**Background**

Builders of small automation machines turn feed screws, belt drives and index tables from a 200 V servo amplifier that they already use. They need a 750 W AC servo motor to go with it, ready to bolt on and plug in. About 12,000 are needed a year.

**Goals**

- 2.39 N m at 3000 rpm, 7.17 N m peak, top speed 5000 rpm.
- The amplifier gives 200 V three-phase, 4.8 A continuous and 14.4 A for 3 s.
- Position over RS-485: 65,536 counts a turn, absolute within the turn. Turns are counted on an outside 3.6 V battery while the supply is off.
- Cogging at most 0.05 N m. Balance grade G2.5 with a half key.
- Works cost at most 120 euros.

**Constraints**

- Mounting: 100 mm square flange, pilot 95 h7 and 3 mm high, four 9 mm holes on a 115 mm circle. M8 socket screws go in from the motor's side.
- Shaft: 16 h6, ending 40 mm from the mounting face, with a 5 x 5 key.
- At most 130 mm behind the mounting face, cable exits included. The body stays within the flange's square, except that cable outlets may stand out 15 mm on one side.
- Mass at most 4 kg.
- Shaft load: 390 N across, 22.5 mm from the mounting face, with 150 N along the axis either way. Bearings last 15,000 h at 3000 rpm under both.
- Continuous duty in 40 °C air on a 300 x 300 x 12 mm aluminium plate, with the winding within class B (130 °C).
- IP55, except at the shaft's opening and the plugs.
- Short leads end in a four-way Universal MATE-N-LOK plug for power and earth, and a shielded six-way IEEE 1394 plug for signals. A 30 N pull on a lead must not reach its connections.

---

**What the shaft and the amplifier ask**

750 W at 3000 rpm is 750 / 314 = 2.39 N m. The 5000 rpm limit applies at the output, so a 3:1 gearbox would need a 15,000 rpm motor and would add play and length. I drive the shaft directly, with a permanent magnet rotor.

The side load gives the front bearing 390 x 98 / 66.5 = 575 N and the rear one 185 N, at a bearing span of 66.5 mm. The shaft is stressed most at the grinding relief behind the 16 mm end and at the start of the keyway, about equally. Bending at the relief is 390 x 18.5 = 7,200 N mm on 15.5 mm diameter, about 20 MPa. A notch may triple that to 60 MPa, and peak torque adds 10 MPa of shear. C45 steel, turned and ground, bears about 250 MPa in rotating bending, which is ample.

**Short end turns save the length**

Coils that span three slots of a 24-slot stator would cross 45° at about 34 mm radius, an arc of 27 mm. Their ends would stand out some 18 mm. Coils wound on single teeth stand out 7.1 mm. The difference over two ends is about 22 mm, and the finished motor has only 12 mm to spare. So I take twelve tooth coils and eight poles.

The stack is 38 mm long with a 50 mm bore. Rated torque then asks for 2.39 / (2π x 0.025² x 0.038) = 16 kPa of shear in the gap.

**A body in three pieces**

A deep cast pot with the flange in one piece saves a joint. But 1° of draft over 65 mm is 1.1 mm a side, and turning it away cuts below the dense skin of a wall that is only about 4 mm thick.

I use an extruded 6063 frame, sawn and bored, between two die-cast A380 ends. The extrusion gives the long, even wall cheaply. The castings give ribs, bosses and pockets, and only their fits and joint faces are turned. Four M5 x 80 screws clamp the three together, threaded into the flange.

The corner recesses run the whole length, so an M8 screw and its key come in from behind. A 13 mm head clears the frame by 1.0 mm.

The frame gets hot enough to need a hot-surface sign. On a flat side its 0.1 mm would stand out of the flange's square, so the extrusion has a groove 0.3 mm deep along one side, and the sign is stuck in it.

**Forty-four turns**

Each coil has 44 turns of 0.85 mm wire, four coils in series a phase. I estimate 2.55 N m at 4.8 A, 7.25 N m at 14.4 A, and 179 V between lines at 5000 rpm when cold. Forty turns would give 2.55 x 40 / 44 = 2.3 N m, too little. Fifty would make 203 V, more than the supply.

A phase holds 20 m of wire, 0.83 Ω hot, so the copper loses 3 x 4.8² x 0.83 = 57 W. Filled epoxy round the end turns carries heat to the frame.

The 76 laminations of 0.5 mm electrical steel come from a progressive die. Folded polyester film lines the slots, and a moulded PBT insulator covers each end; one mould serves both. A ring-shaped circuit board joins the coils. The phase cores are soldered to pins in it, since it is as hot as the winding.

The stack is shrunk in with 0.1 mm of interference. An 80 K rise takes about 0.08 mm of that, because aluminium grows more than steel, and tolerances can take the rest. A 3 mm pin therefore keys the stack. At peak torque it carries 7,170 / 46 = 156 N, or 22 MPa in shear.

**Two rows of magnets against cogging**

Twelve slots and eight poles cog 24 times a turn, every 15°. I split the rotor into two rows and turn one against the other by half of that, 7.5°. Each row is a sintered steel core with eight NdFeB magnets. The core's poles stand 3.75° off its keyway, so one part turned end for end makes both rows.

At 5000 rpm a 6.1 g magnet pulls outward with about 37 N. A 0.3 mm aramid band holds the row, at 8 x 37 / 2π = 47 N over 5.4 mm², or 9 MPa; aramid cloth in epoxy bears some 400 MPa. Outside the band, 0.6 mm of air gap is left. Putty in a groove at each end balances the rotor in two planes.

**The rear bearing holds the shaft**

A 6204 sits in front and a 6202 behind. The rear one locates the shaft, because the encoder is next to it and frame tolerances then stay out of the reading gap. A wave washer in front preloads the pair with 90 N.

A 150 N pull exceeds that preload by 60 N. At about 82 N/mm the washer would yield 0.7 mm, and the encoder hub would rub on the bracket, 0.3 mm away. So a stamped steel retainer clamps the outer ring.

With a 150 N push the rear bearing takes 240 N along the axis. Its equivalent load is 0.56 x 185 + 1.65 x 240 = 500 N. At a 7.65 kN rating that gives 3,600 million turns, or 20,000 h. The front bearing lasts longer: its preload is too small to count beside 575 N, and (12,800 / 575)³ is 11,000 million turns, or 61,000 h.

**An encoder without its own bearings**

A bought enclosed encoder brings a second housing and bearings, which weigh on a cost aim of 120 euros. I build the encoder on the rear bracket. A turned aluminium hub carries a reflective glass disc, and a moulded PPS base holds the board over it.

One chip reads the disc across 1.8 mm, within its window of 1.25 to 2.25 mm. The disc has 256 lines, so each is divided by 256 for 65,536 counts. A ring magnet and two magnetic switches count turns on the battery.

**Leads and water**

Both leads leave forwards, so they add no length. Under each outlet cover a moulded NBR seal is both gasket and cable bush. A crimped ferrule with ears sits behind the bush and takes the pull. O-rings of 1.5 mm lie in 1.2 mm deep glands on both spigots, and a foam gasket lies under the moulded encoder cap.

The earth core ends in a lug on bare metal of the frame. It has the most slack, so a pull reaches it last.

**Assembly and service**

1. Wind the stator and solder its board. Shrink the stack into the warm frame, pin it and pot it.
2. Fit and solder the power lead in the open frame, and close its cover.
3. Build and balance the rotor. Clamp the rear bearing in its bracket, then press it on by its inner ring.
4. Set the frame on the flange, lower the rotor in on a guide against the magnets' pull, and tighten the tie screws.
5. Fit hub, disc, magnet, base and board in clean air. Plug in the encoder lead and close the cap. Stick the hot-surface sign on the frame.

Under the cap, the encoder board comes off with three screws and one plug. A potted winding can't be repaired; frame and stator are replaced together.

**Check against the brief**

- Rated and peak torque: estimated at 2.55 and 7.25 N m; to be tested. The peak has only 1% in hand. If it falls short, a 45th turn adds about 2%, and makes 183 V at 5000 rpm.
- 5000 rpm: to be tested. With 179 V of the 200 V used, little torque is left there; how much must be worked out from the winding's inductance and the amplifier's output voltage.
- Counts and turn counting: to be tested. The chip's gap and pads must be confirmed with its supplier before boards are ordered.
- Cogging and balance: to be tested.
- Flange, pilot, holes, shaft, key, plugs and screw access: met, with a 100 mm square, a pilot 95 h7 and 3 mm high, four 9 mm holes on 115 mm, a shaft 16 h6 ending at 40 mm, a 5 x 5 key, both plugs as asked, and 1.0 mm beside the screw heads.
- Length behind the face: met, 117.8 mm of 130. Body within the flange's square: met; the power outlet stands out 13.3 mm of the 15 allowed.
- Mass: met, under 3.5 kg where 4 kg is allowed.
- Bearing life: met by calculation, 20,000 h at the rear against 15,000 h. Grease life is to be tested.
- Winding temperature: estimated at 113 °C; to be tested. The frame nears 100 °C, which is hot to touch and close to what NBR seals bear for long. Metal this hot burns skin within a second, so the frame carries a hot-surface sign, and the fitting instructions must ask for a guard that lets cooling air through wherever hands can reach the motor. Both outlet seals, still NBR in the model, and the O-rings must be of HNBR before release.
- IP55: to be tested. The shaft has only a close gap and the bearing's own seals, as the brief allows.
- 30 N on a lead: to be tested.
- Cost: not costed; parts, tooling and labour must be priced at 12,000 a year and held against the 120 euros. The extruded frame, the encoder without bearings, and the shared core and insulator serve it.

design.py (build123d, millimetres) builds the pieces and their assembly, and ends with product, the parts list, where each made piece names the folder of its shop programs. Its other words: bodies: what moves as one, the first standing still; joins: how the copies of a body hold; joints: a tree, each at 0 in the pose drawn; flexible: thin and springy; cables: drawn only; order: each copy with the way it comes from, and how far; show: about six seconds of the product at work; stands: false if it is held, hung or bolted down; mounted: what a wall, door or bench holds; in_place: wound, tied or threaded where it sits; yearly: how many are made in a year; spec: the ratings, loads, sizes and flows of such a product; drives: what moves each axis; tools: tool points with their payload; tolerances: datums, sizes and fits that matter, by piece. Part 1 of 2:

FILE: design.py
"""750 W AC servo motor, 100 mm flange: 12 slots, 8 poles, optical encoder.

Pieces on the motor's axis have z along the shaft, toward its free end, and y up.
Sizes that end in _Z are places on that axis, counted from the mounting face.
"""
import math

from build123d import *


# Outline of flange, frame and bracket
SQUARE = 100
AXIS_HEIGHT = SQUARE / 2
RECESS = 17  # corner recesses, for the mounting bolts and their key
RECESS_R = 8
LOBE_R = 3.5
FRONT_SEAM_Z = -11.5
FRAME_LENGTH = 65
REAR_SEAM_Z = FRONT_SEAM_Z - FRAME_LENGTH
PRY_NOTCH = (4, 6.4, 0.8)  # across the edge, along it, deep
TIE_AT = (-44, 27)  # and three more, each a quarter turn on
TIE_M, TIE_LENGTH, TIE_HOLE = 5, 80, 5.5
TIE_SEAT_D, TIE_SEAT_DEPTH = 10.2, 2.8  # the spring washer lies in it

# Die castings
STOCK = 0.5  # on machined faces
DRAFT_OUT, DRAFT_IN = 1.5, 3.2
WEB, ROOT_R = 5, 0.6

# Spigots, and their glands for 1.5 mm O-rings
SPIGOT_LENGTH, SPIGOT_INSIDE = 4.5, 85
SPIGOT_PLAY = 0.02  # H6/h6, with the stack in the frame
CORD = 1.5
GLAND_LAND, GLAND_WIDTH, GLAND_DEPTH = 0.8, 2, 1.2
LEAD_IN = 0.5

# Front flange: pilot 95 h7 and four holes for M8 on a circle of 115, as IEC 60072 FF115
FLANGE_THICK, FLANGE_R, EAR_EDGE_R = 10, 7, 0.8
FLANGE_PARTING_Z = EAR_EDGE_R - FLANGE_THICK + 0.1
PILOT_D, PILOT_HIGH = 95, 3
MOUNT_CIRCLE, MOUNT_HOLE = 115, 9
POCKETS, POCKET_RADII, POCKET_FLOOR_Z, POCKET_RIB = 12, (27.5, 44.5), -6, 4
FRONT_HUB_D, FRONT_HUB_Z, SHAFT_HOLE = 54, -14, 20.5  # the hub ends short of the bearing, clear of the live end turns
TIE_CORE, LOBE_CORE, SIDE_CORE = (3.9, 9), (6.4, 9), (3.8, 8)  # across and deep
SIDE_CORE_AT, EAR_CORE_AT, EAR_CORE = (46, 19.5), (42, 32.7), (4, 4.5)

# Bearings 6204 and 6202: bore, outside, width, inner ring's outside, corner of the bore (ISO 582)
FRONT_BEARING, REAR_BEARING = (20, 47, 14, 28.6, 1), (15, 35, 11, 21.4, 0.6)
FRONT_BEARING_Z, REAR_BEARING_Z = -16, -81  # rear faces
SEAT_PLAY, JOURNAL_TIGHT = 0.01, 0.01  # H6 in the castings, k5 to m5 on the shaft
WAVE_OD, WAVE_ID, WAVE_T, WAVE_HIGH, WAVE_FREE = 46.6, 39.2, 0.6, 2.2, 3.3  # fitted and free height: 90 N of preload
WAVE_BITE = 0.15  # it is drawn this far into ring and seat, and not at its free height
WAVE_Z = FRONT_BEARING_Z + FRONT_BEARING[2]

# Frame
RAW_BORE, FRONT_BORE, STATOR_BORE, REAR_BORE = 90, 91, 92, 92.4  # the stator's seat is M6
FRONT_BORE_GROWN = FRONT_BORE + 0.05  # the stack is shrunk in close behind this seat and opens it; the flange's spigot is turned to suit
LEAD_SLOT, LEAD_SLOT_Z, LEAD_LINING = (13.4, 8), -68.2, (1, 3.7)  # lined by the seal: wall and depth
LOCK_GROOVE, LOCK_GROOVE_Z = (2, 0.6), -63  # wide and deep: the resin in it is the stator's rear shoulder
STATOR_PIN, STATOR_PIN_ANGLE, STATOR_PIN_Z, PIN_TIGHT = (3, 6), 315, -40, 0.01  # keys the stack, from the floor of a corner recess
STATOR_PIN_HEAD = (SQUARE / 2 - RECESS + RECESS_R) * math.sqrt(2) - RECESS_R
# The earth lug slides through a window of the bore, ahead of the O-ring; its screw is driven down a well in the rear face.
EARTH_ANGLE, EARTH_AT, EARTH_Z, EARTH_WELL_D = 120, 51.8, -68.5, 6
EARTH_WINDOW_D, EARTH_WINDOW_AT, EARTH_WINDOW_HIGH = 16, 44, 3.6
WELL_RING, WELL_GLAND = (6, 1), (8.4, 0.8)  # the O-ring that shuts the well: bore and cord; its gland: across and deep
SIGN_GROOVE = (28, 0.3)  # wide and deep, along one side: it keeps the hot-surface sign within the flange's square
HOT_SIGN, HOT_SIGN_R, HOT_SIGN_T = (30, 26), 1, 0.1  # a triangle: wide and high

# Rear bracket
BRACKET_THICK, BRACKET_EDGE_R = 7, 0.8
BACK_Z = REAR_SEAM_Z - BRACKET_THICK
RETAINER_Z, RETAINER_NIP = REAR_BEARING_Z + REAR_BEARING[2], 0.25  # the outer ring stands proud of its hub, so the retainer clamps it
REAR_HUB_D, REAR_HUB_HIGH = 44, RETAINER_Z - RETAINER_NIP - REAR_SEAM_Z
RING_RELIEF_D, RING_RELIEF = 30, 0.5  # the shoulder bears on the outer ring only
HUB_HOLE, BOSS_D, BOSS_HIGH = 21, 28, 1.5  # a press sleeve reaches the bearing's inner ring through this hole
RIB_WIDE, RIB_TOP, PAD_WIDE, PAD_TOP = 3, 0.3, 7, 2.5
RETAINER_AT, RETAINER_HOLE, LUG_D = 21.2, 3.4, 8.5
RETAINER_T, RETAINER_D, RETAINER_EAR_R, RETAINER_SCREW = 3, 40, 4.3, (3, 8)
PITCH = {2: 0.4, 2.5: 0.45, 3: 0.5, 5: 0.8}
CAP_TAP, BASE_TAP, RETAINER_TAP, EARTH_TAP, HUB_TAP = 6, 5, 6, 7.5, 7.5  # depths of thread
TAP_ROOM = 1  # drilled beyond the thread
FRAME_TAP = (3.3, 0.7, 180)  # thread, drilled beyond it, and a flat drill: blind, so that no water gets past the outlet's seal
DRILL_POINT = 140

# Stator: with 44 turns a coil and four coils a phase, the warm motor gives 2.55 N m at 4.8 A and 7.25 N m at 14.4 A; cold, it makes 179 V between lines at 5000 rpm
TEETH, SHEETS, SHEET_T = 12, 76, 0.5
TOOTH_STEP = 360 / TEETH
STACK, STACK_FRONT_Z = SHEETS * SHEET_T, -20.5
STACK_MID_Z, STACK_REAR_Z = STACK_FRONT_Z - STACK / 2, STACK_FRONT_Z - STACK
STATOR_D, AIR_BORE = STATOR_BORE + 0.1, 50  # shrunk in: 0.02 of grip is left with the frame at 100 C, and the pin takes the torque without any
TOOTH_WIDE, TOOTH_NECK, YOKE_AT, TIP_AT, MOUTH = 7.5, 27, 40.5, 25.9, 2.8
SEAM_R, KEY_SLOT = 1.5, (STATOR_PIN[0] + 0.05, 2.3)  # three weld grooves; the pin's slot, wide and deep
PEG_ANGLES, PEG_AT, PEG, PEG_PLAY = (195, 345), 43, (2, 2.5), 0.1  # the insulators' pegs, across and long

# Insulation: one sheet of film lines each slot, and stands out of both ends as far as the end plates are thick
LINER_T, LINER_PLAY, LINER_R, LINER_END_PLAY = 0.25, 0.05, 0.25, 0.1
END_PLATE, END_PLATE_D, END_PLATE_BORE, SHOULDER_R = 2.2, 90, 51.2, 1
END_LOW, END_HIGH = 4.2, 7.3  # over the stack: inner fences and terminal blocks; outer fences
FENCE_T, FENCE_FOOT, INNER_FENCE_WIDE, OUTER_FENCE_WIDE, WIRE_SLOT = 1.2, 0.1, 9.8, 10.4, 1.1

# Winding: a coil's side has 46 mm2 beside the needle's lane; its 44 turns are 54% of that bare, and 64% over the enamel
COIL_FROM, COIL_TO, COIL_BUILD, COIL_GAP = 27.3, 40.1, 4.9, 2.6  # six layers at most; the gap is the lane
WIRE_D, TURNS, WRAP_TURNS = 0.85, 44, 2
TERMINAL, TERMINAL_AT = (1.3, 8), (42.85, 2.8)  # a pin for each end of each coil: over its corners and long; along the tooth and beside its middle
TERMINAL_SQUARE, TERMINAL_SEAT, TERMINAL_DEEP = 1, 1.22, 3  # of square wire, so that only its corners bite the seat
TERMINAL_BLOCK, TERMINAL_HOLE = (3.6, 8.8), 1.5
RING_BOARD_OD, RING_BOARD_ID, RING_BOARD_T, RING_BOARD_Z = 89.4, 52, 1.2, STACK_REAR_Z - END_HIGH
RESIN_COVER, RESIN_RIM_AT, RESIN_RIM, RESIN_SKIN = 0.2, 41.2, 1.3, 0.1  # the rim buries the terminals' ends behind the board

# The board is as hot as the winding, so the phase cores are hooked round three more terminal pins and soldered. These are placed as seen from the back.
PHASE_PIN_AT, PHASE_PIN_ANGLES, PHASE_PIN_FOOT = 33, (150, 120, 90), 2  # U, V and W; each foot stands in the resin between two coils

# Rotor: two rows of magnets, turned against each other to cancel cogging
POLES, SKEW = 8, 7.5
CORE_FLATS, CORE_D, CORE_RIB_R, CORE_BORE, ROW = 41, 45.4, 0.3, 22, STACK / 2
MAGNET_WIDE, MAGNET_THICK, CROWN_R, MAGNET_PLAY, BAND_T = 15, 3.6, 13.5, 0.1, 0.3  # air gap 0.6
CORE_KEY, CORE_KEY_SEAT, CORE_KEY_TOP, CORE_KEY_PLAY = (32, 6), 3.5, 2.8, 0.1  # DIN 6885 A 6 x 6 x 32
CORE_KEYWAY_R = 0.6  # round corners, so that the press fit doesn't crack the sintered core; they clear the key's chamfers
# The rotor is balanced in two planes to G2.5, with half an output key, by putty in a groove in each end. As drawn, the putty makes up the keyway's 11 g mm.
PUTTY_AT, PUTTY_GROOVE, PUTTY_PROUD, PUTTY_ARC = 17.3, (3.2, 2.7, 2), 1, 60  # the groove's mouth, floor and depth

# Shaft: end 16 h6 with a key to DIN 6885 A 5 x 5
SHAFT_D, SHAFT_END_Z, SHAFT_STEP_Z, SHAFT_CHAMFER = 16, 40, 4, 0.7
KEY, KEY_SEAT, KEY_Z, KEY_LEAN, KEY_TIGHT = (32, 5), 3, 22.5, 28, 0.02  # keyways P9
COLLAR_D, NECK_D, STUB_D, STUB_END_Z, CORE_TIGHT = 26, 20, 7, -90, 0.03
JOURNAL_END_Z = REAR_BEARING_Z + 0.3  # short of the ring's face, on which the hub bears
RELIEF_WIDE, RELIEF_DEEP = 1.5, 0.25  # where the grinding wheel runs out
CENTRE_D = 3  # centre hole

# Encoder: one chip under the board lights the disc and reads it by reflection. It wants a gap of 1.25 to 2.25, and bears 0.4 of offset.
HUB_NOSE_D, HUB_COLLAR_D, HUB_BODY_D, HUB_PILOT_D = 20, 23, 14, 8.8  # the nose covers the 6202's least abutment of 19.2; the disc is centred by its tracks, in the play on the pilot
STOP_GAP, HUB_COLLAR_T, HUB_END_Z, HUB_SCREW_Z = 0.3, 1.5, -97, -93.5
HUB_SCREW, HUB_SCREW_HOLE, HUB_SCREW_SEAT, STUB_PLAY = (3, 10), 3.4, 6, 0.02
HUB_PIN, HUB_PIN_AT, HUB_PIN_HOLE, HUB_PIN_DEEP = (2, 6), (0, 5.4), 2.1, 3.5  # clocks the hub to the magnets
DISC_D, DISC_BORE, DISC_T, DISC_Z, TRACK_AT = 26, 9, 1, -94.3, 10.7
SENSOR_HIGH, SENSOR_GAP = 0.9, 1.8
COUNT_MAGNET_D, COUNT_MAGNET_T = 13, 1.5
BOARD_D, BOARD_T, BOARD_EAR_R, BOARD_HOLE, BOARD_Z = 42, 1.6, 2.7, 2.2, DISC_Z - DISC_T - SENSOR_GAP - SENSOR_HIGH
BASE_D, BASE_FLOOR, BASE_HIGH, BASE_PLAY, SHROUD_D, SHROUD_T = 42.4, 2, BACK_Z - BOARD_Z, 0.1, 36.4, 1.8
BASE_POST_D, BASE_POST_AT, BASE_POST_ANGLES, BASE_HOLE, BASE_SCREW = 5, 19.7, (90, 210, 330), 2.4, (2, 20)
BASE_PEG_D, BASE_PEG_HOLE, BASE_PEG_LONG, BASE_PEG_AT = 2, 2.1, 1.5, (0, -19.4)  # one peg clocks the base on the bracket
BOARD_PEG_AT, BOARD_PEG_ANGLES, BOARD_PEG_POST_D = 18.2, (150, 295), 3.4  # two more place the board, one way only
SOCKET, SOCKET_AT, INNER_PLUG, INNER_PITCH, INNER_CORES = (12, 4.05, 4.25), (0, 5), (10, 5.7, 3), 1.25, 7  # JST GH, seven ways
PLUG_GRIP = 0.04

# Encoder cap
PLATE, PLATE_T, PLATE_NOTCH, PLATE_NOTCH_R, PLATE_CORNER_R = 60, 4, 9.6, 4.5, 1.5
CAP_LENGTH, CAP_R, CAP_WALL, CAP_EDGE_R, CAP_BLEND = 34.2, 25.5, 2, 0.8, 0.6
FLUTE_AT, FLUTE_R, FLUTE_BLEND = 29.6, 6, 4
RIDGE_WIDE, RIDGE_TOP, RIDGE_BLEND = 23, 26, 1.5
LEDGE_WIDE, LEDGE_TOP, LEDGE_R, LEDGE_SHORT = 26.6, 23, 1, 3.5  # a step along each side of the ridge, which ends short of the back
DECK_TOP, DECK_FRONT, DECK_R = 29.6, 12.3, 10  # the platform of the outlet cover
CAP_SCREW_AT, CAP_HOLE, CAP_SCREW = 19.2, 3.4, (3, 10)
GASKET_T, GASKET_ROOM, GASKET_RIM, GASKET_STOP_D = 1.5, 1, 1.2, 5.2  # closed-cell EPDM foam, squeezed by a third
NUT, NUT_T, NUT_SLOT, NUT_SLOT_TOP = 5, 1.6, (5.1, 2.2), 26.9
NUT_RIB_R, NUT_TIGHT = 0.5, 0.1  # crush ribs beside and under the nut keep it at the slot's end
WELL, WELL_R, WELL_LAND = (5, 10), 1.5, 0.7
LABEL, LABEL_R, LABEL_T = (42, 23), 0.5, 0.1
DRAFT = 1

# Outlet covers: x toward the cable and z up, from the point midway between their screws
POWER_COVER = dict(
    at=(-68.5, 0, SQUARE), outline=[(-7.6, 10), (-4.3, 13.6), (3, 13.6), (10.5, 9.5)], high=13.3, front_high=11.5, slope_from=1.8,
    ledge=4.2,
    ledge_from=-3, side=8.3, screw=10.5, screw_long=8, scallop=3.5, cable=6.2, cable_high=5.5,
    room=[(-5.7, 5.3), (4, 5.3), (4, 6.1), (8.5, 6.1)], roof=1.7)
ENCODER_COVER = dict(
    at=(-109, 0, AXIS_HEIGHT + DECK_TOP), outline=[(-7.5, 7.3), (-3, 10.3), (3.5, 10.3), (7.5, 8), (11.3, 5.4)], high=9.9, front_high=9.9, slope_from=0,
    ledge=4.4, ledge_from=-8, side=8.2, screw=7.5, screw_long=10, scallop=3.2, cable=5.8, cable_high=4.6,
    room=[(-5.7, 3), (3.9, 3), (3.9, 4.9), (9.3, 4.9)], roof=1.5)
COVER_M, COVER_HOLE, COVER_STOP_D, COVER_EDGE_R = 2.5, 2.9, 4.4, 0.5
SEAL_T, SEAL_ROOM, BUSH_WALL, BUSH_LONG, BUSH_PROUD, BUSH_EAR, BUSH_SQUEEZE = 1.3, 1, 1, 4, 0.4, 0.8, 0.15
BUSH_GRIP = 0.3  # the bush's hole is this much under the cable
FERRULE_LONG, FERRULE_WALL, FERRULE_EAR, FERRULE_PLAY = 2.5, 0.4, (4, 0.8), 0.35

# Screws: head across and high; with captive washers, their diameter and joint thickness too
PAN_HEAD = {2: (4, 1.6), 3: (5.6, 2.4)}
SEMS_HEAD, SEMS_WASHERS = {2.5: (4.5, 1.7, 5), 3: (5.3, 2, 5.8), 5: (9, 3.3, 9.2)}, 1.2
EARTH_SCREW, LUG_T, LUG_BARREL, LUG_REACH = (3, 8), 0.75, 3.3, 9

# Plugs: x toward the cable. Universal MATE-N-LOK, four ways; IEEE 1394, six ways
POWER_PLUG, POWER_PITCH, SILO_D, SILO_LONG, CONTACT_D = (20.5, 27.5, 8), 6.35, 5.7, 9.5, 3.6
POWER_PLUG_AT = Location((-50.2, -74.5, 30.4), (-37, 19.5, 36.5))
SIGNAL_PLUG, NOSE = (31, 16, 9.6), (9, 10.6, 6.2)
SIGNAL_PLUG_AT = Location((-60.3, -78, 9.3), (-22.5, -1, 12))
POWER_CORE_D, SIGNAL_CORE_D, SLEEVE_D = 1.8, 0.9, 7.2

ON_FLOOR = (Align.CENTER, Align.CENTER, Align.MIN)
HANGING = (Align.CENTER, Align.CENTER, Align.MAX)


def polar(radius, degrees):
    return radius * math.cos(math.radians(degrees)), radius * math.sin(math.radians(degrees))


def turned(point, degrees):
    cos, sin = polar(1, degrees)
    return point[0] * cos - point[1] * sin, point[0] * sin + point[1] * cos


def both_sides(half):
    """An outline that is symmetric about x, counterclockwise, from its upper half listed along +x."""
    return [(x, -y) for x, y in half if y] + half[::-1]


def eightfold(x, y):
    """A place and its mirror images on all four sides of the square."""
    return [turned((side * x, y), 90 * k) for side in (-1, 1) for k in range(4)]


TIES = [turned(TIE_AT, 90 * k) for k in range(4)]
FLANGE_CORES = [(TIE_CORE, TIES), (LOBE_CORE, [(-x, y) for x, y in TIES]), (SIDE_CORE, eightfold(*SIDE_CORE_AT))]
MOUNTS = [polar(MOUNT_CIRCLE / 2, 45 + 90 * k) for k in range(4)]
CAP_SCREWS = [turned((CAP_SCREW_AT, CAP_SCREW_AT), 90 * k) for k in range(4)]
RETAINER_SCREWS = [(RETAINER_AT, 0), (-RETAINER_AT, 0)]
BASE_POSTS = [polar(BASE_POST_AT, a) for a in BASE_POST_ANGLES]
TOOTH_ANGLES = [TOOTH_STEP * (k + 0.5) for k in range(TEETH)]
SEAM_ANGLES = TOOTH_ANGLES[::4]
BOARD_PEGS = [polar(BOARD_PEG_AT, a) for a in BOARD_PEG_ANGLES]
STACK_PEGS = [polar(PEG_AT, a) for a in PEG_ANGLES]
TOOTH_TERMINALS = [(TERMINAL_AT[0], side * TERMINAL_AT[1]) for side in (1, -1)]
TERMINALS = [turned(place, a) for a in TOOTH_ANGLES for place in TOOTH_TERMINALS]
PHASE_PINS = [polar(PHASE_PIN_AT, a) for a in PHASE_PIN_ANGLES]
EARTH_WELL = polar(EARTH_AT, EARTH_ANGLE)


def cross_corners(width, notch, outer_r, inner_r):
    """Corners (x, y, radius) of a square with a recess in each corner, counterclockwise."""
    far, near = width / 2, width / 2 - notch
    quarter = [((far, near), outer_r), ((near, near), inner_r), ((near, far), outer_r)]
    return [(*turned(point, 90 * k), radius) for k in range(4) for point, radius in quarter]


BODY_CORNERS = cross_corners(SQUARE, RECESS, LOBE_R, RECESS_R)
PLATE_CORNERS = cross_corners(PLATE, PLATE_NOTCH, PLATE_CORNER_R, PLATE_NOTCH_R)


def rounded_outline(corners):
    with BuildSketch(mode=Mode.PRIVATE) as outline:
        Polygon(*[corner[:2] for corner in corners], align=None)
        for x, y, radius in corners:
            fillet(outline.vertices().sort_by_distance((x, y, 0))[0], radius)
    return outline.sketch


def revolved(profile):
    """A body of revolution about z, from points (radius, z)."""
    with BuildPart(mode=Mode.PRIVATE) as body:
        with BuildSketch(Plane.XZ):
            Polygon(*profile, align=None)
        revolve(axis=Axis.Z)
    return body.part


def ring(inside, outside, high):
    with BuildPart() as body:
        with BuildSketch():
            Circle(outside / 2)
            Circle(inside / 2, mode=Mode.SUBTRACT)
        extrude(amount=high)
    return body.part


def facing_back(z):
    """A plane across the axis, with y up, whose normal points rearward."""
    return Plane((0, 0, z), x_dir=(-1, 0, 0), z_dir=(0, 0, -1))


def edges_at(builder, z):
    return builder.edges().filter_by(Plane.XY).filter_by_position(Axis.Z, z - 0.01, z + 0.01)


def drill_depth(size, thread, room=TAP_ROOM, point=DRILL_POINT):
    """How deep the tap drill's point goes for a blind thread."""
    return thread + room + (size - PITCH[size]) / 2 / math.tan(math.radians(point / 2))


def blind_thread(size, thread, room=TAP_ROOM, point=DRILL_POINT):
    """A tapped hole that goes down from z = 0."""
    core = (size - PITCH[size]) / 2
    return revolved([(0, 0), (size / 2, 0), (size / 2, -thread), (core, -thread), (core, -thread - room), (0, -drill_depth(size, thread, room, point))])


def blind_hole(d, deep):
    """A drilled hole that goes down from z = 0, and its point."""
    return revolved([(0, 0), (d / 2, 0), (d / 2, -deep), (0, -deep - d / 2 / math.tan(math.radians(DRILL_POINT / 2)))])


def spigot_profile(bore, seam, way):
    """Points (radius, z) of a spigot with its O-ring gland, from the seam to its end."""
    r, floor = (bore - SPIGOT_PLAY) / 2, bore / 2 - GLAND_DEPTH
    steps = [(r, 0), (r, GLAND_LAND), (floor, GLAND_LAND), (floor, GLAND_LAND + GLAND_WIDTH), (r, GLAND_LAND + GLAND_WIDTH),
             (r, SPIGOT_LENGTH - LEAD_IN), (r - LEAD_IN, SPIGOT_LENGTH)]
    return [(radius, seam + way * along) for radius, along in steps]


def flange_casting():
    end, hub_end, floor = FRONT_BEARING_Z - STOCK, FRONT_HUB_Z - STOCK, POCKET_FLOOR_Z - WEB
    with BuildPart() as lobes:
        with BuildSketch(Plane.XY.offset(FLANGE_PARTING_Z)):
            add(rounded_outline(BODY_CORNERS))
        extrude(amount=FRONT_SEAM_Z - STOCK - FLANGE_PARTING_Z)
    # the lobes blend into the back of the ears
    with BuildPart() as blend:
        add(lobes.part)
        with Locations((0, 0, -FLANGE_THICK)):
            Cylinder((MOUNT_CIRCLE + MOUNT_HOLE) / 2, EAR_EDGE_R, align=ON_FLOOR)
        fillet(edges_at(blend, -FLANGE_THICK).filter_by(lambda e: e.length < SQUARE), ROOT_R)
        Box(SQUARE - 2 * EAR_EDGE_R, SQUARE - 2 * EAR_EDGE_R, SQUARE, mode=Mode.INTERSECT)
    with BuildPart() as casting:
        with BuildSketch(Plane.XY.offset(FLANGE_PARTING_Z)) as square:
            RectangleRounded(SQUARE, SQUARE, FLANGE_R)
        extrude(amount=STOCK - FLANGE_PARTING_Z, taper=DRAFT_OUT)
        extrude(square.sketch, amount=-FLANGE_THICK - FLANGE_PARTING_Z)
        fillet(edges_at(casting, -FLANGE_THICK), EAR_EDGE_R)
        add([lobes.part, blend.part])
        with BuildSketch(Plane.XY.offset(STOCK)):
            Circle(PILOT_D / 2 + STOCK)
        extrude(amount=PILOT_HIGH, taper=DRAFT_IN)
        with BuildSketch(facing_back(FRONT_SEAM_Z - STOCK)):
            Circle(FRONT_BORE / 2 + STOCK)
        extrude(amount=SPIGOT_LENGTH, taper=DRAFT_IN)
        # room for the end turns, between spigot and bearing hub
        slope = math.tan(math.radians(DRAFT_IN))
        lean, hub, rim = (floor - end) * slope, FRONT_HUB_D / 2, SPIGOT_INSIDE / 2
        add(revolved([(0, end), (rim, end), (rim - lean, floor - 1), (rim - lean - 1, floor), (hub + lean + 1, floor), (hub + lean, floor - 1), (hub, hub_end), (0, hub_end)]), mode=Mode.SUBTRACT)
        seat, seat_floor, hole = FRONT_BEARING[1] / 2 - 0.3, WAVE_Z + WAVE_HIGH - STOCK, SHAFT_HOLE / 2 - STOCK
        add(revolved([(0, end), (seat, end), (seat - 0.7, seat_floor), (hole, seat_floor), (hole - 0.3, PILOT_HIGH + STOCK), (0, PILOT_HIGH + STOCK)]), mode=Mode.SUBTRACT)
        # pockets between the ribs of the front face
        with BuildSketch(facing_back(PILOT_HIGH + STOCK)) as pockets:
            Circle(POCKET_RADII[1])
            Circle(POCKET_RADII[0], mode=Mode.SUBTRACT)
            with PolarLocations(0, POCKETS // 2, 0, 180):
                Rectangle(SQUARE, POCKET_RIB, mode=Mode.SUBTRACT)
            fillet(pockets.vertices(), 3)
        extrude(amount=PILOT_HIGH + STOCK - POCKET_FLOOR_Z, taper=DRAFT_IN, mode=Mode.SUBTRACT)
        fillet(edges_at(casting, POCKET_FLOOR_Z), ROOT_R)
        with Locations(*[(x, y, STOCK) for x, y in MOUNTS]):
            Cone(MOUNT_HOLE / 2 - 0.8, MOUNT_HOLE / 2 - 0.25, FLANGE_THICK + STOCK, align=HANGING, mode=Mode.SUBTRACT)
        # the ears are cored from the front, beside each mounting hole
        with Locations(*[(x, y, STOCK) for x, y in eightfold(*EAR_CORE_AT)]):
            Cone(EAR_CORE[0] / 2 - EAR_CORE[1] * slope, EAR_CORE[0] / 2, EAR_CORE[1], align=HANGING, mode=Mode.SUBTRACT)
        # the lobes are cored from behind, for the tap drill and to even the wall
        for (d, deep), places in FLANGE_CORES:
            with Locations(*[(x, y, FRONT_SEAM_Z - STOCK) for x, y in places]):
                Cone(d / 2, d / 2 - deep * slope, deep, align=ON_FLOOR, mode=Mode.SUBTRACT)
        with Locations(*[(side * SQUARE / 2, 0, FRONT_SEAM_Z) for side in (-1, 1)]):
            Box(*PRY_NOTCH[:2], 2 * PRY_NOTCH[2], mode=Mode.SUBTRACT)
    return casting.part


def make_front_flange():
    seat, seat_floor, hole = (FRONT_BEARING[1] + SEAT_PLAY) / 2, WAVE_Z + WAVE_HIGH, SHAFT_HOLE / 2
    step = (FRONT_HUB_D + SPIGOT_INSIDE) / 4
    with BuildPart() as flange:
        add(flange_casting())
        add(revolved([(0, PILOT_HIGH), (PILOT_D / 2 - LEAD_IN, PILOT_HIGH), (PILOT_D / 2, PILOT_HIGH - LEAD_IN), (PILOT_D / 2, 0), (SQUARE, 0),
                      (SQUARE, FRONT_SEAM_Z), *spigot_profile(FRONT_BORE_GROWN, FRONT_SEAM_Z, -1), (step, FRONT_BEARING_Z), (step, FRONT_HUB_Z),
                      (seat + LEAD_IN, FRONT_HUB_Z), (seat, FRONT_HUB_Z + LEAD_IN), (seat, seat_floor), (0, seat_floor)]), mode=Mode.INTERSECT)
        Hole(hole, SQUARE)
        with Locations(*MOUNTS):
            Hole(MOUNT_HOLE / 2, SQUARE)
        with Locations(*TIES):
            Hole(TIE_M / 2, SQUARE)
    return flange.part


def frame_bore():
    """Points (radius, z) from the rear end, which is z = 0, to the front: spigot seat, stator seat, shoulder, spigot seat."""
    seat_from, shoulder = STACK_REAR_Z - REAR_SEAM_Z - 1, STACK_FRONT_Z - REAR_SEAM_Z
    return [(REAR_BORE / 2 + LEAD_IN, 0), (REAR_BORE / 2, LEAD_IN), (REAR_BORE / 2, seat_from - 1), (STATOR_BORE / 2, seat_from), (STATOR_BORE / 2, shoulder),
            (FRONT_BORE / 2, shoulder), (FRONT_BORE / 2, FRAME_LENGTH - LEAD_IN), (FRONT_BORE / 2 + LEAD_IN, FRAME_LENGTH)]


FRAME_TAPS = [(side * POWER_COVER["screw"], POWER_COVER["at"][0] - REAR_SEAM_Z) for side in (-1, 1)]  # x and z on the top face


def lock_groove():
    """Points (radius, z) of the groove behind the stack."""
    wide, deep = LOCK_GROOVE
    return [(REAR_BORE / 2 + out, LOCK_GROOVE_Z + along) for out, along in ((0, 0), (deep, 0), (deep, wide), (0, wide))]


def stator_pin_plane(z):
    """On the floor of the corner recess, facing the axis."""
    return Plane((*polar(STATOR_PIN_HEAD, STATOR_PIN_ANGLE), z), x_dir=(0, 0, 1), z_dir=(*polar(-1, STATOR_PIN_ANGLE), 0))


def make_frame():
    top, cover_thread = Plane.XZ.offset(-SQUARE / 2), blind_thread(COVER_M, *FRAME_TAP)
    earth_floor, earth_thread = EARTH_Z - REAR_SEAM_Z, blind_thread(EARTH_SCREW[0], EARTH_TAP)
    bore, groove = frame_bore(), [(r, z - REAR_SEAM_Z) for r, z in lock_groove()]
    with BuildPart() as frame:
        with BuildSketch():
            add(rounded_outline(BODY_CORNERS))
            with Locations(*TIES):
                Circle(TIE_HOLE / 2, mode=Mode.SUBTRACT)
            with Locations((-SQUARE / 2, 0)):
                Rectangle(2 * SIGN_GROOVE[1], SIGN_GROOVE[0], mode=Mode.SUBTRACT)
        extrude(amount=FRAME_LENGTH)
        add(revolved([(0, 0), *bore[:2], *groove, *bore[2:], (0, FRAME_LENGTH)]), mode=Mode.SUBTRACT)
        with BuildSketch(top):
            with Locations((0, LEAD_SLOT_Z - REAR_SEAM_Z)):
                SlotOverall(*LEAD_SLOT)
        extrude(amount=RECESS, mode=Mode.SUBTRACT)
        with Locations(*[Location((x, SQUARE / 2, z), (-90, 0, 0)) for x, z in FRAME_TAPS]):
            add(cover_thread, mode=Mode.SUBTRACT)
        with BuildSketch(stator_pin_plane(STATOR_PIN_Z - REAR_SEAM_Z)):
            Circle((STATOR_PIN[0] - PIN_TIGHT) / 2)
        extrude(amount=STATOR_PIN[1], both=True, mode=Mode.SUBTRACT)
        # the earth point: well, window and thread
        with Locations(Location((*EARTH_WELL, 0), (180, 0, 0))):
            CounterBoreHole(EARTH_WELL_D / 2, WELL_GLAND[0] / 2, WELL_GLAND[1], earth_floor)
        with Locations((*polar(EARTH_WINDOW_AT, EARTH_ANGLE), earth_floor)):
            Cylinder(EARTH_WINDOW_D / 2, EARTH_WINDOW_HIGH, align=HANGING, mode=Mode.SUBTRACT)
        with Locations(Location((*EARTH_WELL, earth_floor), (180, 0, 0))):
            add(earth_thread, mode=Mode.SUBTRACT)
    return frame.part


BRACKET_FLOOR = WEB - BRACKET_THICK
REAR_SEAT_FLOOR = REAR_BEARING_Z - REAR_SEAM_Z


def bracket_casting():
    """z = 0 is the seam to the frame."""
    back, top, rim = -BRACKET_THICK - STOCK, SPIGOT_LENGTH + STOCK, SPIGOT_INSIDE / 2
    with BuildPart() as casting:
        with BuildSketch(facing_back(STOCK)):
            add(rounded_outline(BODY_CORNERS))
        extrude(amount=STOCK - back, taper=DRAFT_OUT)
        fillet(casting.faces().sort_by(Axis.Z)[0].edges(), BRACKET_EDGE_R + STOCK)
        with BuildSketch(Plane.XY.offset(back)):
            Circle(BOSS_D / 2 + STOCK)
        extrude(amount=-BOSS_HIGH)
        with BuildSketch(Plane.XY.offset(STOCK)):
            Circle(REAR_BORE / 2 + STOCK)
        extrude(amount=SPIGOT_LENGTH, taper=DRAFT_IN)
        lean = (top - BRACKET_FLOOR) * math.tan(math.radians(DRAFT_IN))
        add(revolved([(0, top), (rim, top), (rim - lean, BRACKET_FLOOR + 1), (rim - lean - 1, BRACKET_FLOOR), (0, BRACKET_FLOOR)]), mode=Mode.SUBTRACT)
        # bearing hub with its lugs, pads for the cap's screws, and ribs
        with BuildSketch(Plane.XY.offset(BRACKET_FLOOR)) as hub:
            Circle(REAR_HUB_D / 2 + STOCK)
            with Locations(*RETAINER_SCREWS):
                Circle(LUG_D / 2 + STOCK)
            fillet(hub.vertices().filter_by(lambda v: abs(v.Y) > 1), 2)
        extrude(amount=REAR_HUB_HIGH + STOCK - BRACKET_FLOOR, taper=DRAFT_IN)
        for angle in (45, -45):
            with BuildSketch(Plane.XY.offset(BRACKET_FLOOR)):
                SlotCenterToCenter(2 * math.hypot(*CAP_SCREWS[0]), PAD_WIDE, rotation=angle)
            extrude(amount=PAD_TOP - BRACKET_FLOOR, taper=DRAFT_IN)
            with BuildSketch(Plane.XY.offset(BRACKET_FLOOR)):
                Rectangle(SPIGOT_INSIDE + 2, RIB_WIDE, rotation=angle)
            extrude(amount=RIB_TOP - BRACKET_FLOOR, taper=DRAFT_IN)
        fillet(edges_at(casting, BRACKET_FLOOR), ROOT_R)
        seat, hole, end, low = REAR_BEARING[1] / 2 - 0.3, HUB_HOLE / 2 - STOCK, REAR_HUB_HIGH + STOCK, back - BOSS_HIGH
        add(revolved([(0, end), (seat, end), (seat - 0.6, REAR_SEAT_FLOOR + STOCK), (hole, REAR_SEAT_FLOOR + STOCK), (hole - 0.4, low), (0, low)]), mode=Mode.SUBTRACT)
        with Locations(*[(side * SQUARE / 2, 0, 0) for side in (-1, 1)]):
            Box(*PRY_NOTCH[:2], 2 * PRY_NOTCH[2], mode=Mode.SUBTRACT)
    return casting.part


def make_rear_bracket():
    seat, hole, boss, back = (REAR_BEARING[1] + SEAT_PLAY) / 2, HUB_HOLE / 2, BOSS_D / 2, -BRACKET_THICK
    relief, step = REAR_SEAT_FLOOR - RING_RELIEF, RETAINER_AT + LUG_D
    with BuildPart() as bracket:
        add(bracket_casting())
        add(revolved([(SQUARE, 0), *spigot_profile(REAR_BORE, 0, 1), (step, SPIGOT_LENGTH), (step, REAR_HUB_HIGH), (seat + LEAD_IN, REAR_HUB_HIGH),
                      (seat, REAR_HUB_HIGH - LEAD_IN), (seat, REAR_SEAT_FLOOR), (RING_RELIEF_D / 2, REAR_SEAT_FLOOR), (RING_RELIEF_D / 2, relief), (hole, relief),
                      (hole, back - BOSS_HIGH), (boss - 0.3, back - BOSS_HIGH), (boss, back - BOSS_HIGH + 0.3), (boss, back), (SQUARE, back)]), mode=Mode.INTERSECT)
        with Locations(*[Location((x, y, back), (180, 0, 0)) for x, y in TIES]):
            CounterBoreHole(TIE_HOLE / 2, TIE_SEAT_D / 2, TIE_SEAT_DEPTH, SQUARE)
        for places, hole_shape in ((CAP_SCREWS, blind_thread(CAP_SCREW[0], CAP_TAP)), (BASE_POSTS, blind_thread(BASE_SCREW[0], BASE_TAP)),
                                   ([BASE_PEG_AT], blind_hole(BASE_PEG_HOLE, BASE_PEG_LONG + STOCK))):
            with Locations(*[Location((x, y, back), (180, 0, 0)) for x, y in places]):
                add(hole_shape, mode=Mode.SUBTRACT)
        retainer_thread = blind_thread(RETAINER_SCREW[0], RETAINER_TAP)
        with Locations(*[(x, y, REAR_HUB_HIGH) for x, y in RETAINER_SCREWS]):
            add(retainer_thread, mode=Mode.SUBTRACT)
    return bracket.part


def retainer_corners():
    """A lozenge whose rounded corners go round the bearing and the two screws."""
    big, small = RETAINER_D / 2, RETAINER_EAR_R
    sin = (big - small) / RETAINER_AT
    long, wide = big / sin, big / math.sqrt(1 - sin * sin)
    return [(long, 0, small), (0, wide, big), (-long, 0, small), (0, -wide, big)]


def make_bearing_retainer():
    with BuildPart() as retainer:
        with BuildSketch():
            add(rounded_outline(retainer_corners()))
            Circle(RING_RELIEF_D / 2, mode=Mode.SUBTRACT)
            with Locations(*RETAINER_SCREWS):
                Circle(RETAINER_HOLE / 2, mode=Mode.SUBTRACT)
        extrude(amount=RETAINER_T)
    return retainer.part


def slot_outline():
    """Half of the slot that lies about +x: mouth, tip, neck, root of the tooth, middle of the yoke."""
    beside = lambda along: turned((along, -TOOTH_WIDE / 2), TOOTH_STEP / 2)
    return [(AIR_BORE / 2 - 1, MOUTH / 2), (TIP_AT, MOUTH / 2), beside(TOOTH_NECK), beside(YOKE_AT), (YOKE_AT / polar(1, TOOTH_STEP / 2)[0], 0)]


def make_lamination():
    with BuildPart() as lamination:
        with BuildSketch():
            Circle(STATOR_D / 2)
            Circle(AIR_BORE / 2, mode=Mode.SUBTRACT)
            with PolarLocations(0, TEETH):
                Polygon(*both_sides(slot_outline()), align=None, mode=Mode.SUBTRACT)
            with Locations(*[polar(STATOR_D / 2, a) for a in SEAM_ANGLES]):
                Circle(SEAM_R, mode=Mode.SUBTRACT)
            with PolarLocations(STATOR_D / 2, 1, STATOR_PIN_ANGLE):
                Rectangle(2 * KEY_SLOT[1], KEY_SLOT[0], mode=Mode.SUBTRACT)
            with Locations(*STACK_PEGS):
                Circle((PEG[0] + PEG_PLAY) / 2, mode=Mode.SUBTRACT)
        extrude(amount=SHEET_T)
    return lamination.part


LINER_LONG = STACK + 2 * END_PLATE - LINER_END_PLAY


def liner_line(inset):
    """Corners of a line that follows the slot's wall from tip to tip, this far inside it."""
    wall = [Vector(point) for point in both_sides(slot_outline()[1:])]
    normals = [Vector(0, 0, 1).cross(b - a).normalized() for a, b in zip(wall, wall[1:])]
    return [point + (a + b) * inset / (1 + a.dot(b)) for point, a, b in zip(wall, normals[:1] + normals, normals + normals[-1:])]


def make_slot_liner():
    with BuildPart() as liner:
        with BuildSketch():
            with BuildLine():
                FilletPolyline(*liner_line(LINER_PLAY + LINER_T / 2), radius=LINER_R + LINER_T / 2)
            trace(line_width=LINER_T)
        extrude(amount=LINER_LONG / 2, both=True)
    return liner.part


def make_insulator():
    """z = 0 lies on the end of the stack."""
    with BuildPart() as insulator:
        with BuildSketch():
            Circle(END_PLATE_D / 2)
            RegularPolygon(END_PLATE_BORE / 2, TEETH, major_radius=False, mode=Mode.SUBTRACT)
            with PolarLocations(0, TEETH):
                Polygon(*both_sides(slot_outline()), align=None, mode=Mode.SUBTRACT)
        extrude(amount=END_PLATE)
        with Locations(*STACK_PEGS):
            Cone(PEG[0] / 2 - 0.1, PEG[0] / 2, PEG[1], align=HANGING)
        # on each tooth: round shoulders for the wire, two fences that hold the end turns in, and a block for two terminal pins
        with BuildPart(mode=Mode.PRIVATE) as shoulders:
            with BuildSketch(Plane.YZ.offset(COIL_FROM + FENCE_FOOT)):
                with Locations((0, END_PLATE)):
                    Rectangle(TOOTH_WIDE + SHOULDER_R, 2 * SHOULDER_R)
                RectangleRounded(TOOTH_WIDE, 2 * END_PLATE, SHOULDER_R, mode=Mode.SUBTRACT)
            extrude(amount=COIL_TO - COIL_FROM - 2 * FENCE_FOOT)
        with BuildPart(mode=Mode.PRIVATE) as fences:
            for along, size, high in ((COIL_FROM - FENCE_T, (FENCE_T, INNER_FENCE_WIDE), END_LOW), (COIL_TO, (FENCE_T, OUTER_FENCE_WIDE), END_HIGH),
                                      (COIL_TO + FENCE_T - 0.2, TERMINAL_BLOCK, END_LOW)):
                with BuildSketch(Plane.XY.offset(END_PLATE)):
                    with Locations((along, 0)):
                        Rectangle(*size, align=(Align.MIN, Align.CENTER))
                extrude(amount=high - END_PLATE, taper=DRAFT / 2)
            with Locations(*[(x, y, END_LOW) for x, y in TOOTH_TERMINALS]):
                Box(2 * TERMINAL_BLOCK[0], WIRE_SLOT, END_HIGH, align=ON_FLOOR, mode=Mode.SUBTRACT)
        with PolarLocations(0, TEETH, TOOTH_ANGLES[0]):
            add(shoulders.part, mode=Mode.SUBTRACT)
            add(fences.part)
        with Locations(*[(x, y, END_LOW) for x, y in TERMINALS]):
            Cylinder(TERMINAL_SEAT / 2, TERMINAL_DEEP, align=HANGING, mode=Mode.SUBTRACT)
    return insulator.part


def make_pin(d, long):
    with BuildPart() as pin:
        Cylinder(d / 2, long, align=ON_FLOOR)
        chamfer(pin.edges().filter_by(GeomType.CIRCLE), d / 10)
    return pin.part


def make_terminal_pin():
    with BuildPart() as pin:
        Cylinder(TERMINAL[0] / 2, TERMINAL[1], align=ON_FLOOR)
        chamfer(pin.edges().filter_by(GeomType.CIRCLE), TERMINAL[0] / 4)
        Box(TERMINAL_SQUARE, TERMINAL_SQUARE, TERMINAL[1], align=ON_FLOOR, mode=Mode.INTERSECT)
    return pin.part


def make_coil():
    """Wound on the tooth that lies along +x, in more layers toward the yoke; both ends pass slots in the fence and are wrapped round their pins."""
    inside = (TOOTH_WIDE + 2 * (LINER_PLAY + LINER_T), STACK + 2 * END_PLATE)
    cos, sin = polar(1, TOOTH_STEP / 2)
    taken, wrap_z = inside[0] / 2 + COIL_GAP / 2 / cos, -STACK / 2 - END_LOW - RESIN_SKIN
    with BuildPart() as coil:
        for along in (COIL_FROM, (COIL_BUILD + taken) * cos / sin, COIL_TO):
            build = min(along * sin / cos - taken, COIL_BUILD)
            with BuildSketch(Plane.YZ.offset(along)):
                RectangleRounded(inside[0] + 2 * build, inside[1] + 2 * build, build + SHOULDER_R)
        loft(ruled=True)
        Box(SQUARE, *inside, mode=Mode.SUBTRACT)
        with BuildSketch(Plane.YZ.offset(COIL_TO)):
            with Locations(*[(y, wrap_z - WRAP_TURNS * WIRE_D / 2) for x, y in TOOTH_TERMINALS]):
                Circle(WIRE_D / 2)
        extrude(amount=TERMINAL_AT[0] - COIL_TO)
        with Locations(*[(x, y, wrap_z) for x, y in TOOTH_TERMINALS]):
            Cylinder(TERMINAL[0] / 2 + WIRE_D, WRAP_TURNS * WIRE_D, align=HANGING)
            Hole(TERMINAL[0] / 2, END_HIGH)
    return coil.part


TERMINAL_Z = STACK_REAR_Z - END_LOW + TERMINAL_DEEP
RING_BACK_Z = RING_BOARD_Z - RING_BOARD_T
PIN_FEET = [*[(TERMINAL_Z, x, y) for x, y in TERMINALS], *[(RING_BOARD_Z + PHASE_PIN_FOOT, -x, y) for x, y in PHASE_PINS]]  # z, x and y on the motor


def make_potting():
    """Resin round both end turns and the terminals, bonded to stack, frame and board; in slots and grooves it is drawn as plain ribs"""
    bore, plate, crown = AIR_BORE / 2 + RESIN_SKIN, END_PLATE_D / 2, COIL_TO + FENCE_T + 0.7
    low, high, rim = STACK_FRONT_Z + END_LOW + RESIN_SKIN, STACK_FRONT_Z + END_HIGH + RESIN_COVER, RING_BACK_Z - RESIN_RIM
    seat = [(r, z + REAR_SEAM_Z) for r, z in frame_bore()[2:4]]
    end_cap, winding = make_insulator(), make_coil()
    with BuildPart() as resin:
        # in front it steps in, clear of the flange's hub and spigot
        add(revolved([(bore, STACK_FRONT_Z + END_PLATE), (plate, STACK_FRONT_Z + END_PLATE), (plate, STACK_FRONT_Z), (FRONT_BORE / 2, STACK_FRONT_Z), (FRONT_BORE / 2, low),
                      (crown, low), (crown, high), (FRONT_HUB_D / 2 + 2, high), (FRONT_HUB_D / 2 + 0.6, low), (bore, low)]))
        add(revolved([(bore, STACK_REAR_Z - END_PLATE), (bore, RING_BOARD_Z + LEAD_IN), (bore + LEAD_IN, RING_BOARD_Z), (RING_BOARD_OD / 2, RING_BOARD_Z),
                      (RING_BOARD_OD / 2, RING_BACK_Z), (RESIN_RIM_AT, RING_BACK_Z), (RESIN_RIM_AT, rim), (REAR_BORE / 2, rim), *lock_groove(), *seat,
                      (STATOR_BORE / 2, STACK_REAR_Z), (plate, STACK_REAR_Z), (plate, STACK_REAR_Z - END_PLATE)]))
        with BuildSketch(Plane.XY.offset(STACK_MID_Z)):
            with PolarLocations(bore + RESIN_SKIN, TEETH):
                Rectangle(YOKE_AT - bore, COIL_GAP - 2 * RESIN_SKIN, align=(Align.MIN, Align.CENTER))
        extrude(amount=STACK / 2 + END_PLATE, both=True)
        with BuildSketch(Plane.XY.offset(STACK_MID_Z)):
            with Locations(*[polar(STATOR_BORE / 2 - SEAM_R / 2, a) for a in SEAM_ANGLES]):
                Circle(SEAM_R / 2 - RESIN_SKIN)
        extrude(amount=STACK / 2, both=True)
        with Locations((0, 0, STACK_FRONT_Z), Location((0, 0, STACK_REAR_Z), (0, 180, 0))):
            add(end_cap, mode=Mode.SUBTRACT)
        with Locations((0, 0, STACK_MID_Z)), PolarLocations(0, TEETH, TOOTH_ANGLES[0]):
            add(winding, mode=Mode.SUBTRACT)
        with Locations(*[(x, y, z) for z, x, y in PIN_FEET]):
            Cylinder(TERMINAL[0] / 2, TERMINAL[1], align=HANGING, mode=Mode.SUBTRACT)
    return resin.part


def make_connection_board():
    with BuildPart() as board:
        with BuildSketch():
            Circle(RING_BOARD_OD / 2)
            Circle(RING_BOARD_ID / 2, mode=Mode.SUBTRACT)
            with Locations(*TERMINALS, *PHASE_PINS):
                Circle(TERMINAL_HOLE / 2, mode=Mode.SUBTRACT)
        extrude(amount=RING_BOARD_T)
    return board.part


# Ground seats of the shaft: diameter, z of the shoulder, z of the free end
SEATS = [(SHAFT_D, SHAFT_STEP_Z, SHAFT_END_Z), (FRONT_BEARING[0] + JOURNAL_TIGHT, FRONT_BEARING_Z, SHAFT_STEP_Z),
         (CORE_BORE + CORE_TIGHT, STACK_FRONT_Z, STACK_REAR_Z - 1), (REAR_BEARING[0] + JOURNAL_TIGHT, RETAINER_Z, JOURNAL_END_Z),
         (STUB_D - STUB_PLAY, JOURNAL_END_Z, STUB_END_Z)]


def seat_profile(d, shoulder, end):
    way, r = math.copysign(1, end - shoulder), d / 2
    lead = SHAFT_CHAMFER if end == SHAFT_END_Z else LEAD_IN
    relief = shoulder + way * RELIEF_WIDE
    return [(r - RELIEF_DEEP, shoulder), (r - RELIEF_DEEP, relief), (r, relief), (r, end - way * lead), (r - lead, end)]


def make_shaft():
    out, front, core, rear, stub = [seat_profile(*seat) for seat in SEATS]
    neck = [(NECK_D / 2, SEATS[2][2]), (NECK_D / 2, SEATS[3][1])]
    collar = [(COLLAR_D / 2, STACK_FRONT_Z), (COLLAR_D / 2, FRONT_BEARING_Z)]
    centre = [(CENTRE_D / 2, SHAFT_END_Z), (0, SHAFT_END_Z - polar(CENTRE_D, 30)[0])]
    hub_thread, pin_hole = blind_thread(HUB_SCREW[0], HUB_TAP), blind_hole(HUB_PIN[0] - PIN_TIGHT, HUB_PIN_DEEP)
    with BuildPart() as shaft:
        add(revolved([(0, STUB_END_Z), *(core + neck + rear + stub)[::-1], *collar, *front, *out, *centre]))
        for (long, wide), floor, z in ((KEY, SHAFT_D / 2 - KEY_SEAT, KEY_Z), (CORE_KEY, CORE_BORE / 2 - CORE_KEY_SEAT, STACK_MID_Z)):
            with BuildSketch(Plane((0, floor, z), x_dir=(0, 0, 1), z_dir=(0, 1, 0))):
                SlotOverall(long, wide - KEY_TIGHT)
            extrude(amount=wide, mode=Mode.SUBTRACT)
        with Locations(Location((0, 0, STUB_END_Z), (180, 0, 0))):
            add(hub_thread, mode=Mode.SUBTRACT)
        with Locations(Location((*HUB_PIN_AT, JOURNAL_END_Z), (180, 0, 0))):
            add(pin_hole, mode=Mode.SUBTRACT)
    return shaft.part


def make_key(long, wide):
    with BuildPart() as key:
        with BuildSketch():
            SlotOverall(long, wide)
        extrude(amount=wide)
        chamfer(key.edges().filter_by(Plane.XY), 0.3)
    return key.part


def putty_section(proud):
    """Points (radius, z) of the balancing groove in a core's outer end, and of what stands out of it."""
    mouth, floor, deep = PUTTY_GROOVE
    side = [(floor / 2, -deep), (mouth / 2, 0), (floor / 2, proud)]
    return [(PUTTY_AT + way * half, ROW / 2 + z) for way in (1, -1) for half, z in side[::way]]


def make_balancing_putty():
    with BuildPart() as putty:
        with BuildSketch(Plane.XZ.rotated((0, 0, 90 - PUTTY_ARC / 2))):
            Polygon(*putty_section(PUTTY_PROUD), align=None)
        revolve(axis=Axis.Z, revolution_arc=PUTTY_ARC)
    return putty.part

def core_keyway():
    with BuildSketch(mode=Mode.PRIVATE) as keyway:
        RectangleRounded(CORE_KEY[1] + CORE_KEY_PLAY, CORE_BORE / 2 + CORE_KEY_TOP, CORE_KEYWAY_R, align=(Align.CENTER, Align.MIN))
    return keyway.sketch


def make_rotor_core():
    """The poles stand half the skew off the keyway, so a core turned end for end gives the second row."""
    with BuildPart() as core:
        with BuildSketch() as section:
            RegularPolygon(CORE_D / 2, POLES, major_radius=False, rotation=SKEW / 2)
            with PolarLocations(CORE_FLATS / 2 + MAGNET_THICK, POLES, SKEW / 2):
                Rectangle(2 * MAGNET_THICK, MAGNET_WIDE + MAGNET_PLAY, mode=Mode.SUBTRACT)
            fillet(section.vertices(), CORE_RIB_R)
            Circle(CORE_BORE / 2, mode=Mode.SUBTRACT)
            add(core_keyway(), mode=Mode.SUBTRACT)
        extrude(amount=ROW / 2, both=True)
        add(revolved(putty_section(PUTTY_PROUD)), mode=Mode.SUBTRACT)
    return core.part


CROWN_AT = CORE_FLATS / 2 + MAGNET_THICK - CROWN_R


def make_magnet():
    with BuildPart() as magnet:
        with BuildSketch() as section:
            with Locations((CROWN_AT, 0)):
                Circle(CROWN_R)
            with Locations((CORE_FLATS / 2, 0)):
                Rectangle(2 * MAGNET_THICK, MAGNET_WIDE, align=(Align.MIN, Align.CENTER), mode=Mode.INTERSECT)
            fillet(section.vertices().group_by(Axis.X)[0], CORE_RIB_R)
        extrude(amount=(ROW - MAGNET_PLAY) / 2, both=True)
    return magnet.part


def make_magnet_band():
    with BuildPart() as band:
        with BuildSketch():
            for radius, mode in ((CROWN_R + BAND_T, Mode.ADD), (CROWN_R, Mode.SUBTRACT)):
                reach = CROWN_AT + radius / polar(1, 180 / POLES)[0]
                add(rounded_outline([(*polar(reach, k * 360 / POLES), radius) for k in range(POLES)]), mode=mode)
        extrude(amount=ROW / 2 - LEAD_IN, both=True)
    return band.part


def raceway(bore, outside, width, play=0.0):
    """The ring that the balls sweep."""
    with BuildPart(mode=Mode.PRIVATE) as balls:
        with Locations((0, 0, width / 2)):
            Torus((bore + outside) / 4, (outside - bore) / 7 + play)
    return balls.part


def make_inner_ring(bore, outside, width, land, corner):
    with BuildPart() as inner:
        add(ring(bore, land, width))
        fillet(inner.edges().filter_by(GeomType.CIRCLE).group_by(SortBy.RADIUS)[0], corner)
        add(raceway(bore, outside, width, 0.02), mode=Mode.SUBTRACT)
    return inner.part


def make_outer_ring(bore, outside, width, land, corner):
    # with its balls and seals as one ring
    with BuildPart() as outer:
        add(ring(land + 0.5, outside, width))
        chamfer(outer.edges().filter_by(GeomType.CIRCLE).group_by(SortBy.RADIUS)[-1], 0.3)
        add(raceway(bore, outside, width))
    return outer.part


def make_wave_washer():
    wave = (WAVE_HIGH - WAVE_T) / 2 + WAVE_BITE
    edge = lambda r: Edge.make_spline([(*polar(r, a), wave + polar(wave, 3 * a)[0]) for a in range(0, 360, 10)], periodic=True)
    with BuildPart() as washer:
        extrude(Face.make_surface_from_curves(edge(WAVE_ID / 2), edge(WAVE_OD / 2)), amount=WAVE_T, dir=(0, 0, 1))
    return washer.part


def o_ring_bore(bore):
    return round(2 * (bore - 2 * GLAND_DEPTH)) / 2


def make_o_ring(bore, cord):
    with BuildPart() as o_ring:
        Torus((bore + cord) / 2, cord / 2)
    return o_ring.part


HUB_COLLAR_Z = BACK_Z - BOSS_HIGH - STOP_GAP


def hub_outside():
    """Points (radius, z), from the face that bears on the bearing's inner ring, which is z = 0."""
    steps = [(HUB_NOSE_D - 0.6, REAR_BEARING_Z), (HUB_NOSE_D, REAR_BEARING_Z - 0.3), (HUB_NOSE_D, HUB_COLLAR_Z), (HUB_COLLAR_D, HUB_COLLAR_Z),
             (HUB_COLLAR_D, HUB_COLLAR_Z - HUB_COLLAR_T), (HUB_BODY_D, HUB_COLLAR_Z - HUB_COLLAR_T), (HUB_BODY_D, DISC_Z), (HUB_PILOT_D, DISC_Z),
             (HUB_PILOT_D, HUB_END_Z + 0.3), (HUB_PILOT_D - 0.6, HUB_END_Z)]
    return [(d / 2, z - REAR_BEARING_Z) for d, z in steps]


def hub_inside():
    steps = [(STUB_D + 0.6, REAR_BEARING_Z), (STUB_D, REAR_BEARING_Z - 0.3), (STUB_D, STUB_END_Z - 1), (HUB_SCREW_HOLE, STUB_END_Z - 1),
             (HUB_SCREW_HOLE, HUB_SCREW_Z), (HUB_SCREW_SEAT, HUB_SCREW_Z), (HUB_SCREW_SEAT, HUB_END_Z)]
    return [(d / 2, z - REAR_BEARING_Z) for d, z in steps]


def make_encoder_hub():
    pin_hole = blind_hole(HUB_PIN_HOLE, HUB_PIN_DEEP)
    with BuildPart() as hub:
        with BuildSketch(Plane.XZ):
            Polygon(*hub_outside(), *hub_inside()[::-1], align=None)
        revolve(axis=Axis.Z)
        with Locations(HUB_PIN_AT):
            add(pin_hole, mode=Mode.SUBTRACT)
    return hub.part


def make_encoder_base():
    """z = 0 lies on the bracket, and z runs rearward. It passes over the disc, and its shroud and the board shut out dust and light."""
    bore, high = (BOSS_D + BASE_PLAY) / 2, BASE_HIGH - BASE_FLOOR
    with BuildPart() as base:
        with BuildSketch():
            Circle(BASE_D / 2)
            with Locations(*BASE_POSTS):
                Circle(BASE_POST_D / 2 + 0.3)
        extrude(amount=BASE_FLOOR)
        with Locations((0, 0, BASE_FLOOR)):
            for d, places in ((SHROUD_D, [(0, 0)]), (BASE_POST_D, BASE_POSTS), (BOARD_PEG_POST_D, BOARD_PEGS)):
                with Locations(*places):
                    Cone(d / 2, d / 2 - 0.12, high, align=ON_FLOOR)
        add(revolved([(0, 0), (bore + LEAD_IN, 0), (bore, LEAD_IN), (bore, BASE_FLOOR), (SHROUD_D / 2 - SHROUD_T - 0.12, BASE_FLOOR),
                      (SHROUD_D / 2 - SHROUD_T, BASE_HIGH), (0, BASE_HIGH)]), mode=Mode.SUBTRACT)
        with Locations(*BASE_POSTS):
            Cone(BASE_HOLE / 2 + 0.15, BASE_HOLE / 2, BASE_HIGH, align=ON_FLOOR, mode=Mode.SUBTRACT)
        with Locations(BASE_PEG_AT):
            Cylinder(BASE_PEG_D / 2, BASE_PEG_LONG, align=HANGING)
        with Locations(*[(x, y, BASE_HIGH) for x, y in BOARD_PEGS]):
            Cylinder(BASE_PEG_D / 2, BASE_PEG_LONG, align=ON_FLOOR)
        chamfer(edges_at(base, -BASE_PEG_LONG) + edges_at(base, BASE_HIGH + BASE_PEG_LONG), 0.3)
    return base.part


def encoder_board_outline():
    with BuildSketch(mode=Mode.PRIVATE) as outline:
        Circle(BOARD_D / 2)
        with Locations(*BASE_POSTS):
            Circle(BOARD_EAR_R)
        fillet(outline.vertices().filter_by(lambda v: min(math.dist((v.X, v.Y), post) for post in BASE_POSTS) < BOARD_EAR_R + 0.01 and abs(math.hypot(v.X, v.Y) - BOARD_D / 2) < 0.01), 1.5)
    return outline.sketch


def make_encoder_board():
    with BuildPart() as board:
        with BuildSketch():
            add(encoder_board_outline())
            with Locations(*BASE_POSTS):
                Circle(BOARD_HOLE / 2, mode=Mode.SUBTRACT)
            with Locations(*BOARD_PEGS):
                Circle(BASE_PEG_HOLE / 2, mode=Mode.SUBTRACT)
        extrude(amount=BOARD_T)
    return board.part


def make_board_socket():
    with BuildPart() as socket:
        Box(*SOCKET, align=ON_FLOOR)
        with Locations((0, 1 - SOCKET[1] / 2, SOCKET[2] / 2)):
            Box(INNER_PLUG[0] - PLUG_GRIP, *INNER_PLUG[1:], align=(Align.CENTER, Align.MIN, Align.CENTER), mode=Mode.SUBTRACT)
    return socket.part


INNER_WAYS = [(k - INNER_CORES // 2) * INNER_PITCH for k in range(INNER_CORES)]
INNER_PLUG_END = 1 - SOCKET[1] / 2 + INNER_PLUG[1]


def make_board_plug():
    with BuildPart() as plug:
        with Locations((0, INNER_PLUG_END, SOCKET[2] / 2)):
            Box(*INNER_PLUG, align=(Align.CENTER, Align.MAX, Align.CENTER))
        with BuildSketch(Plane.XZ.offset(-INNER_PLUG_END)):
            with Locations(*[(x, SOCKET[2] / 2) for x in INNER_WAYS]):
                Rectangle(1, 1.4)
        extrude(amount=2, mode=Mode.SUBTRACT)
    return plug.part
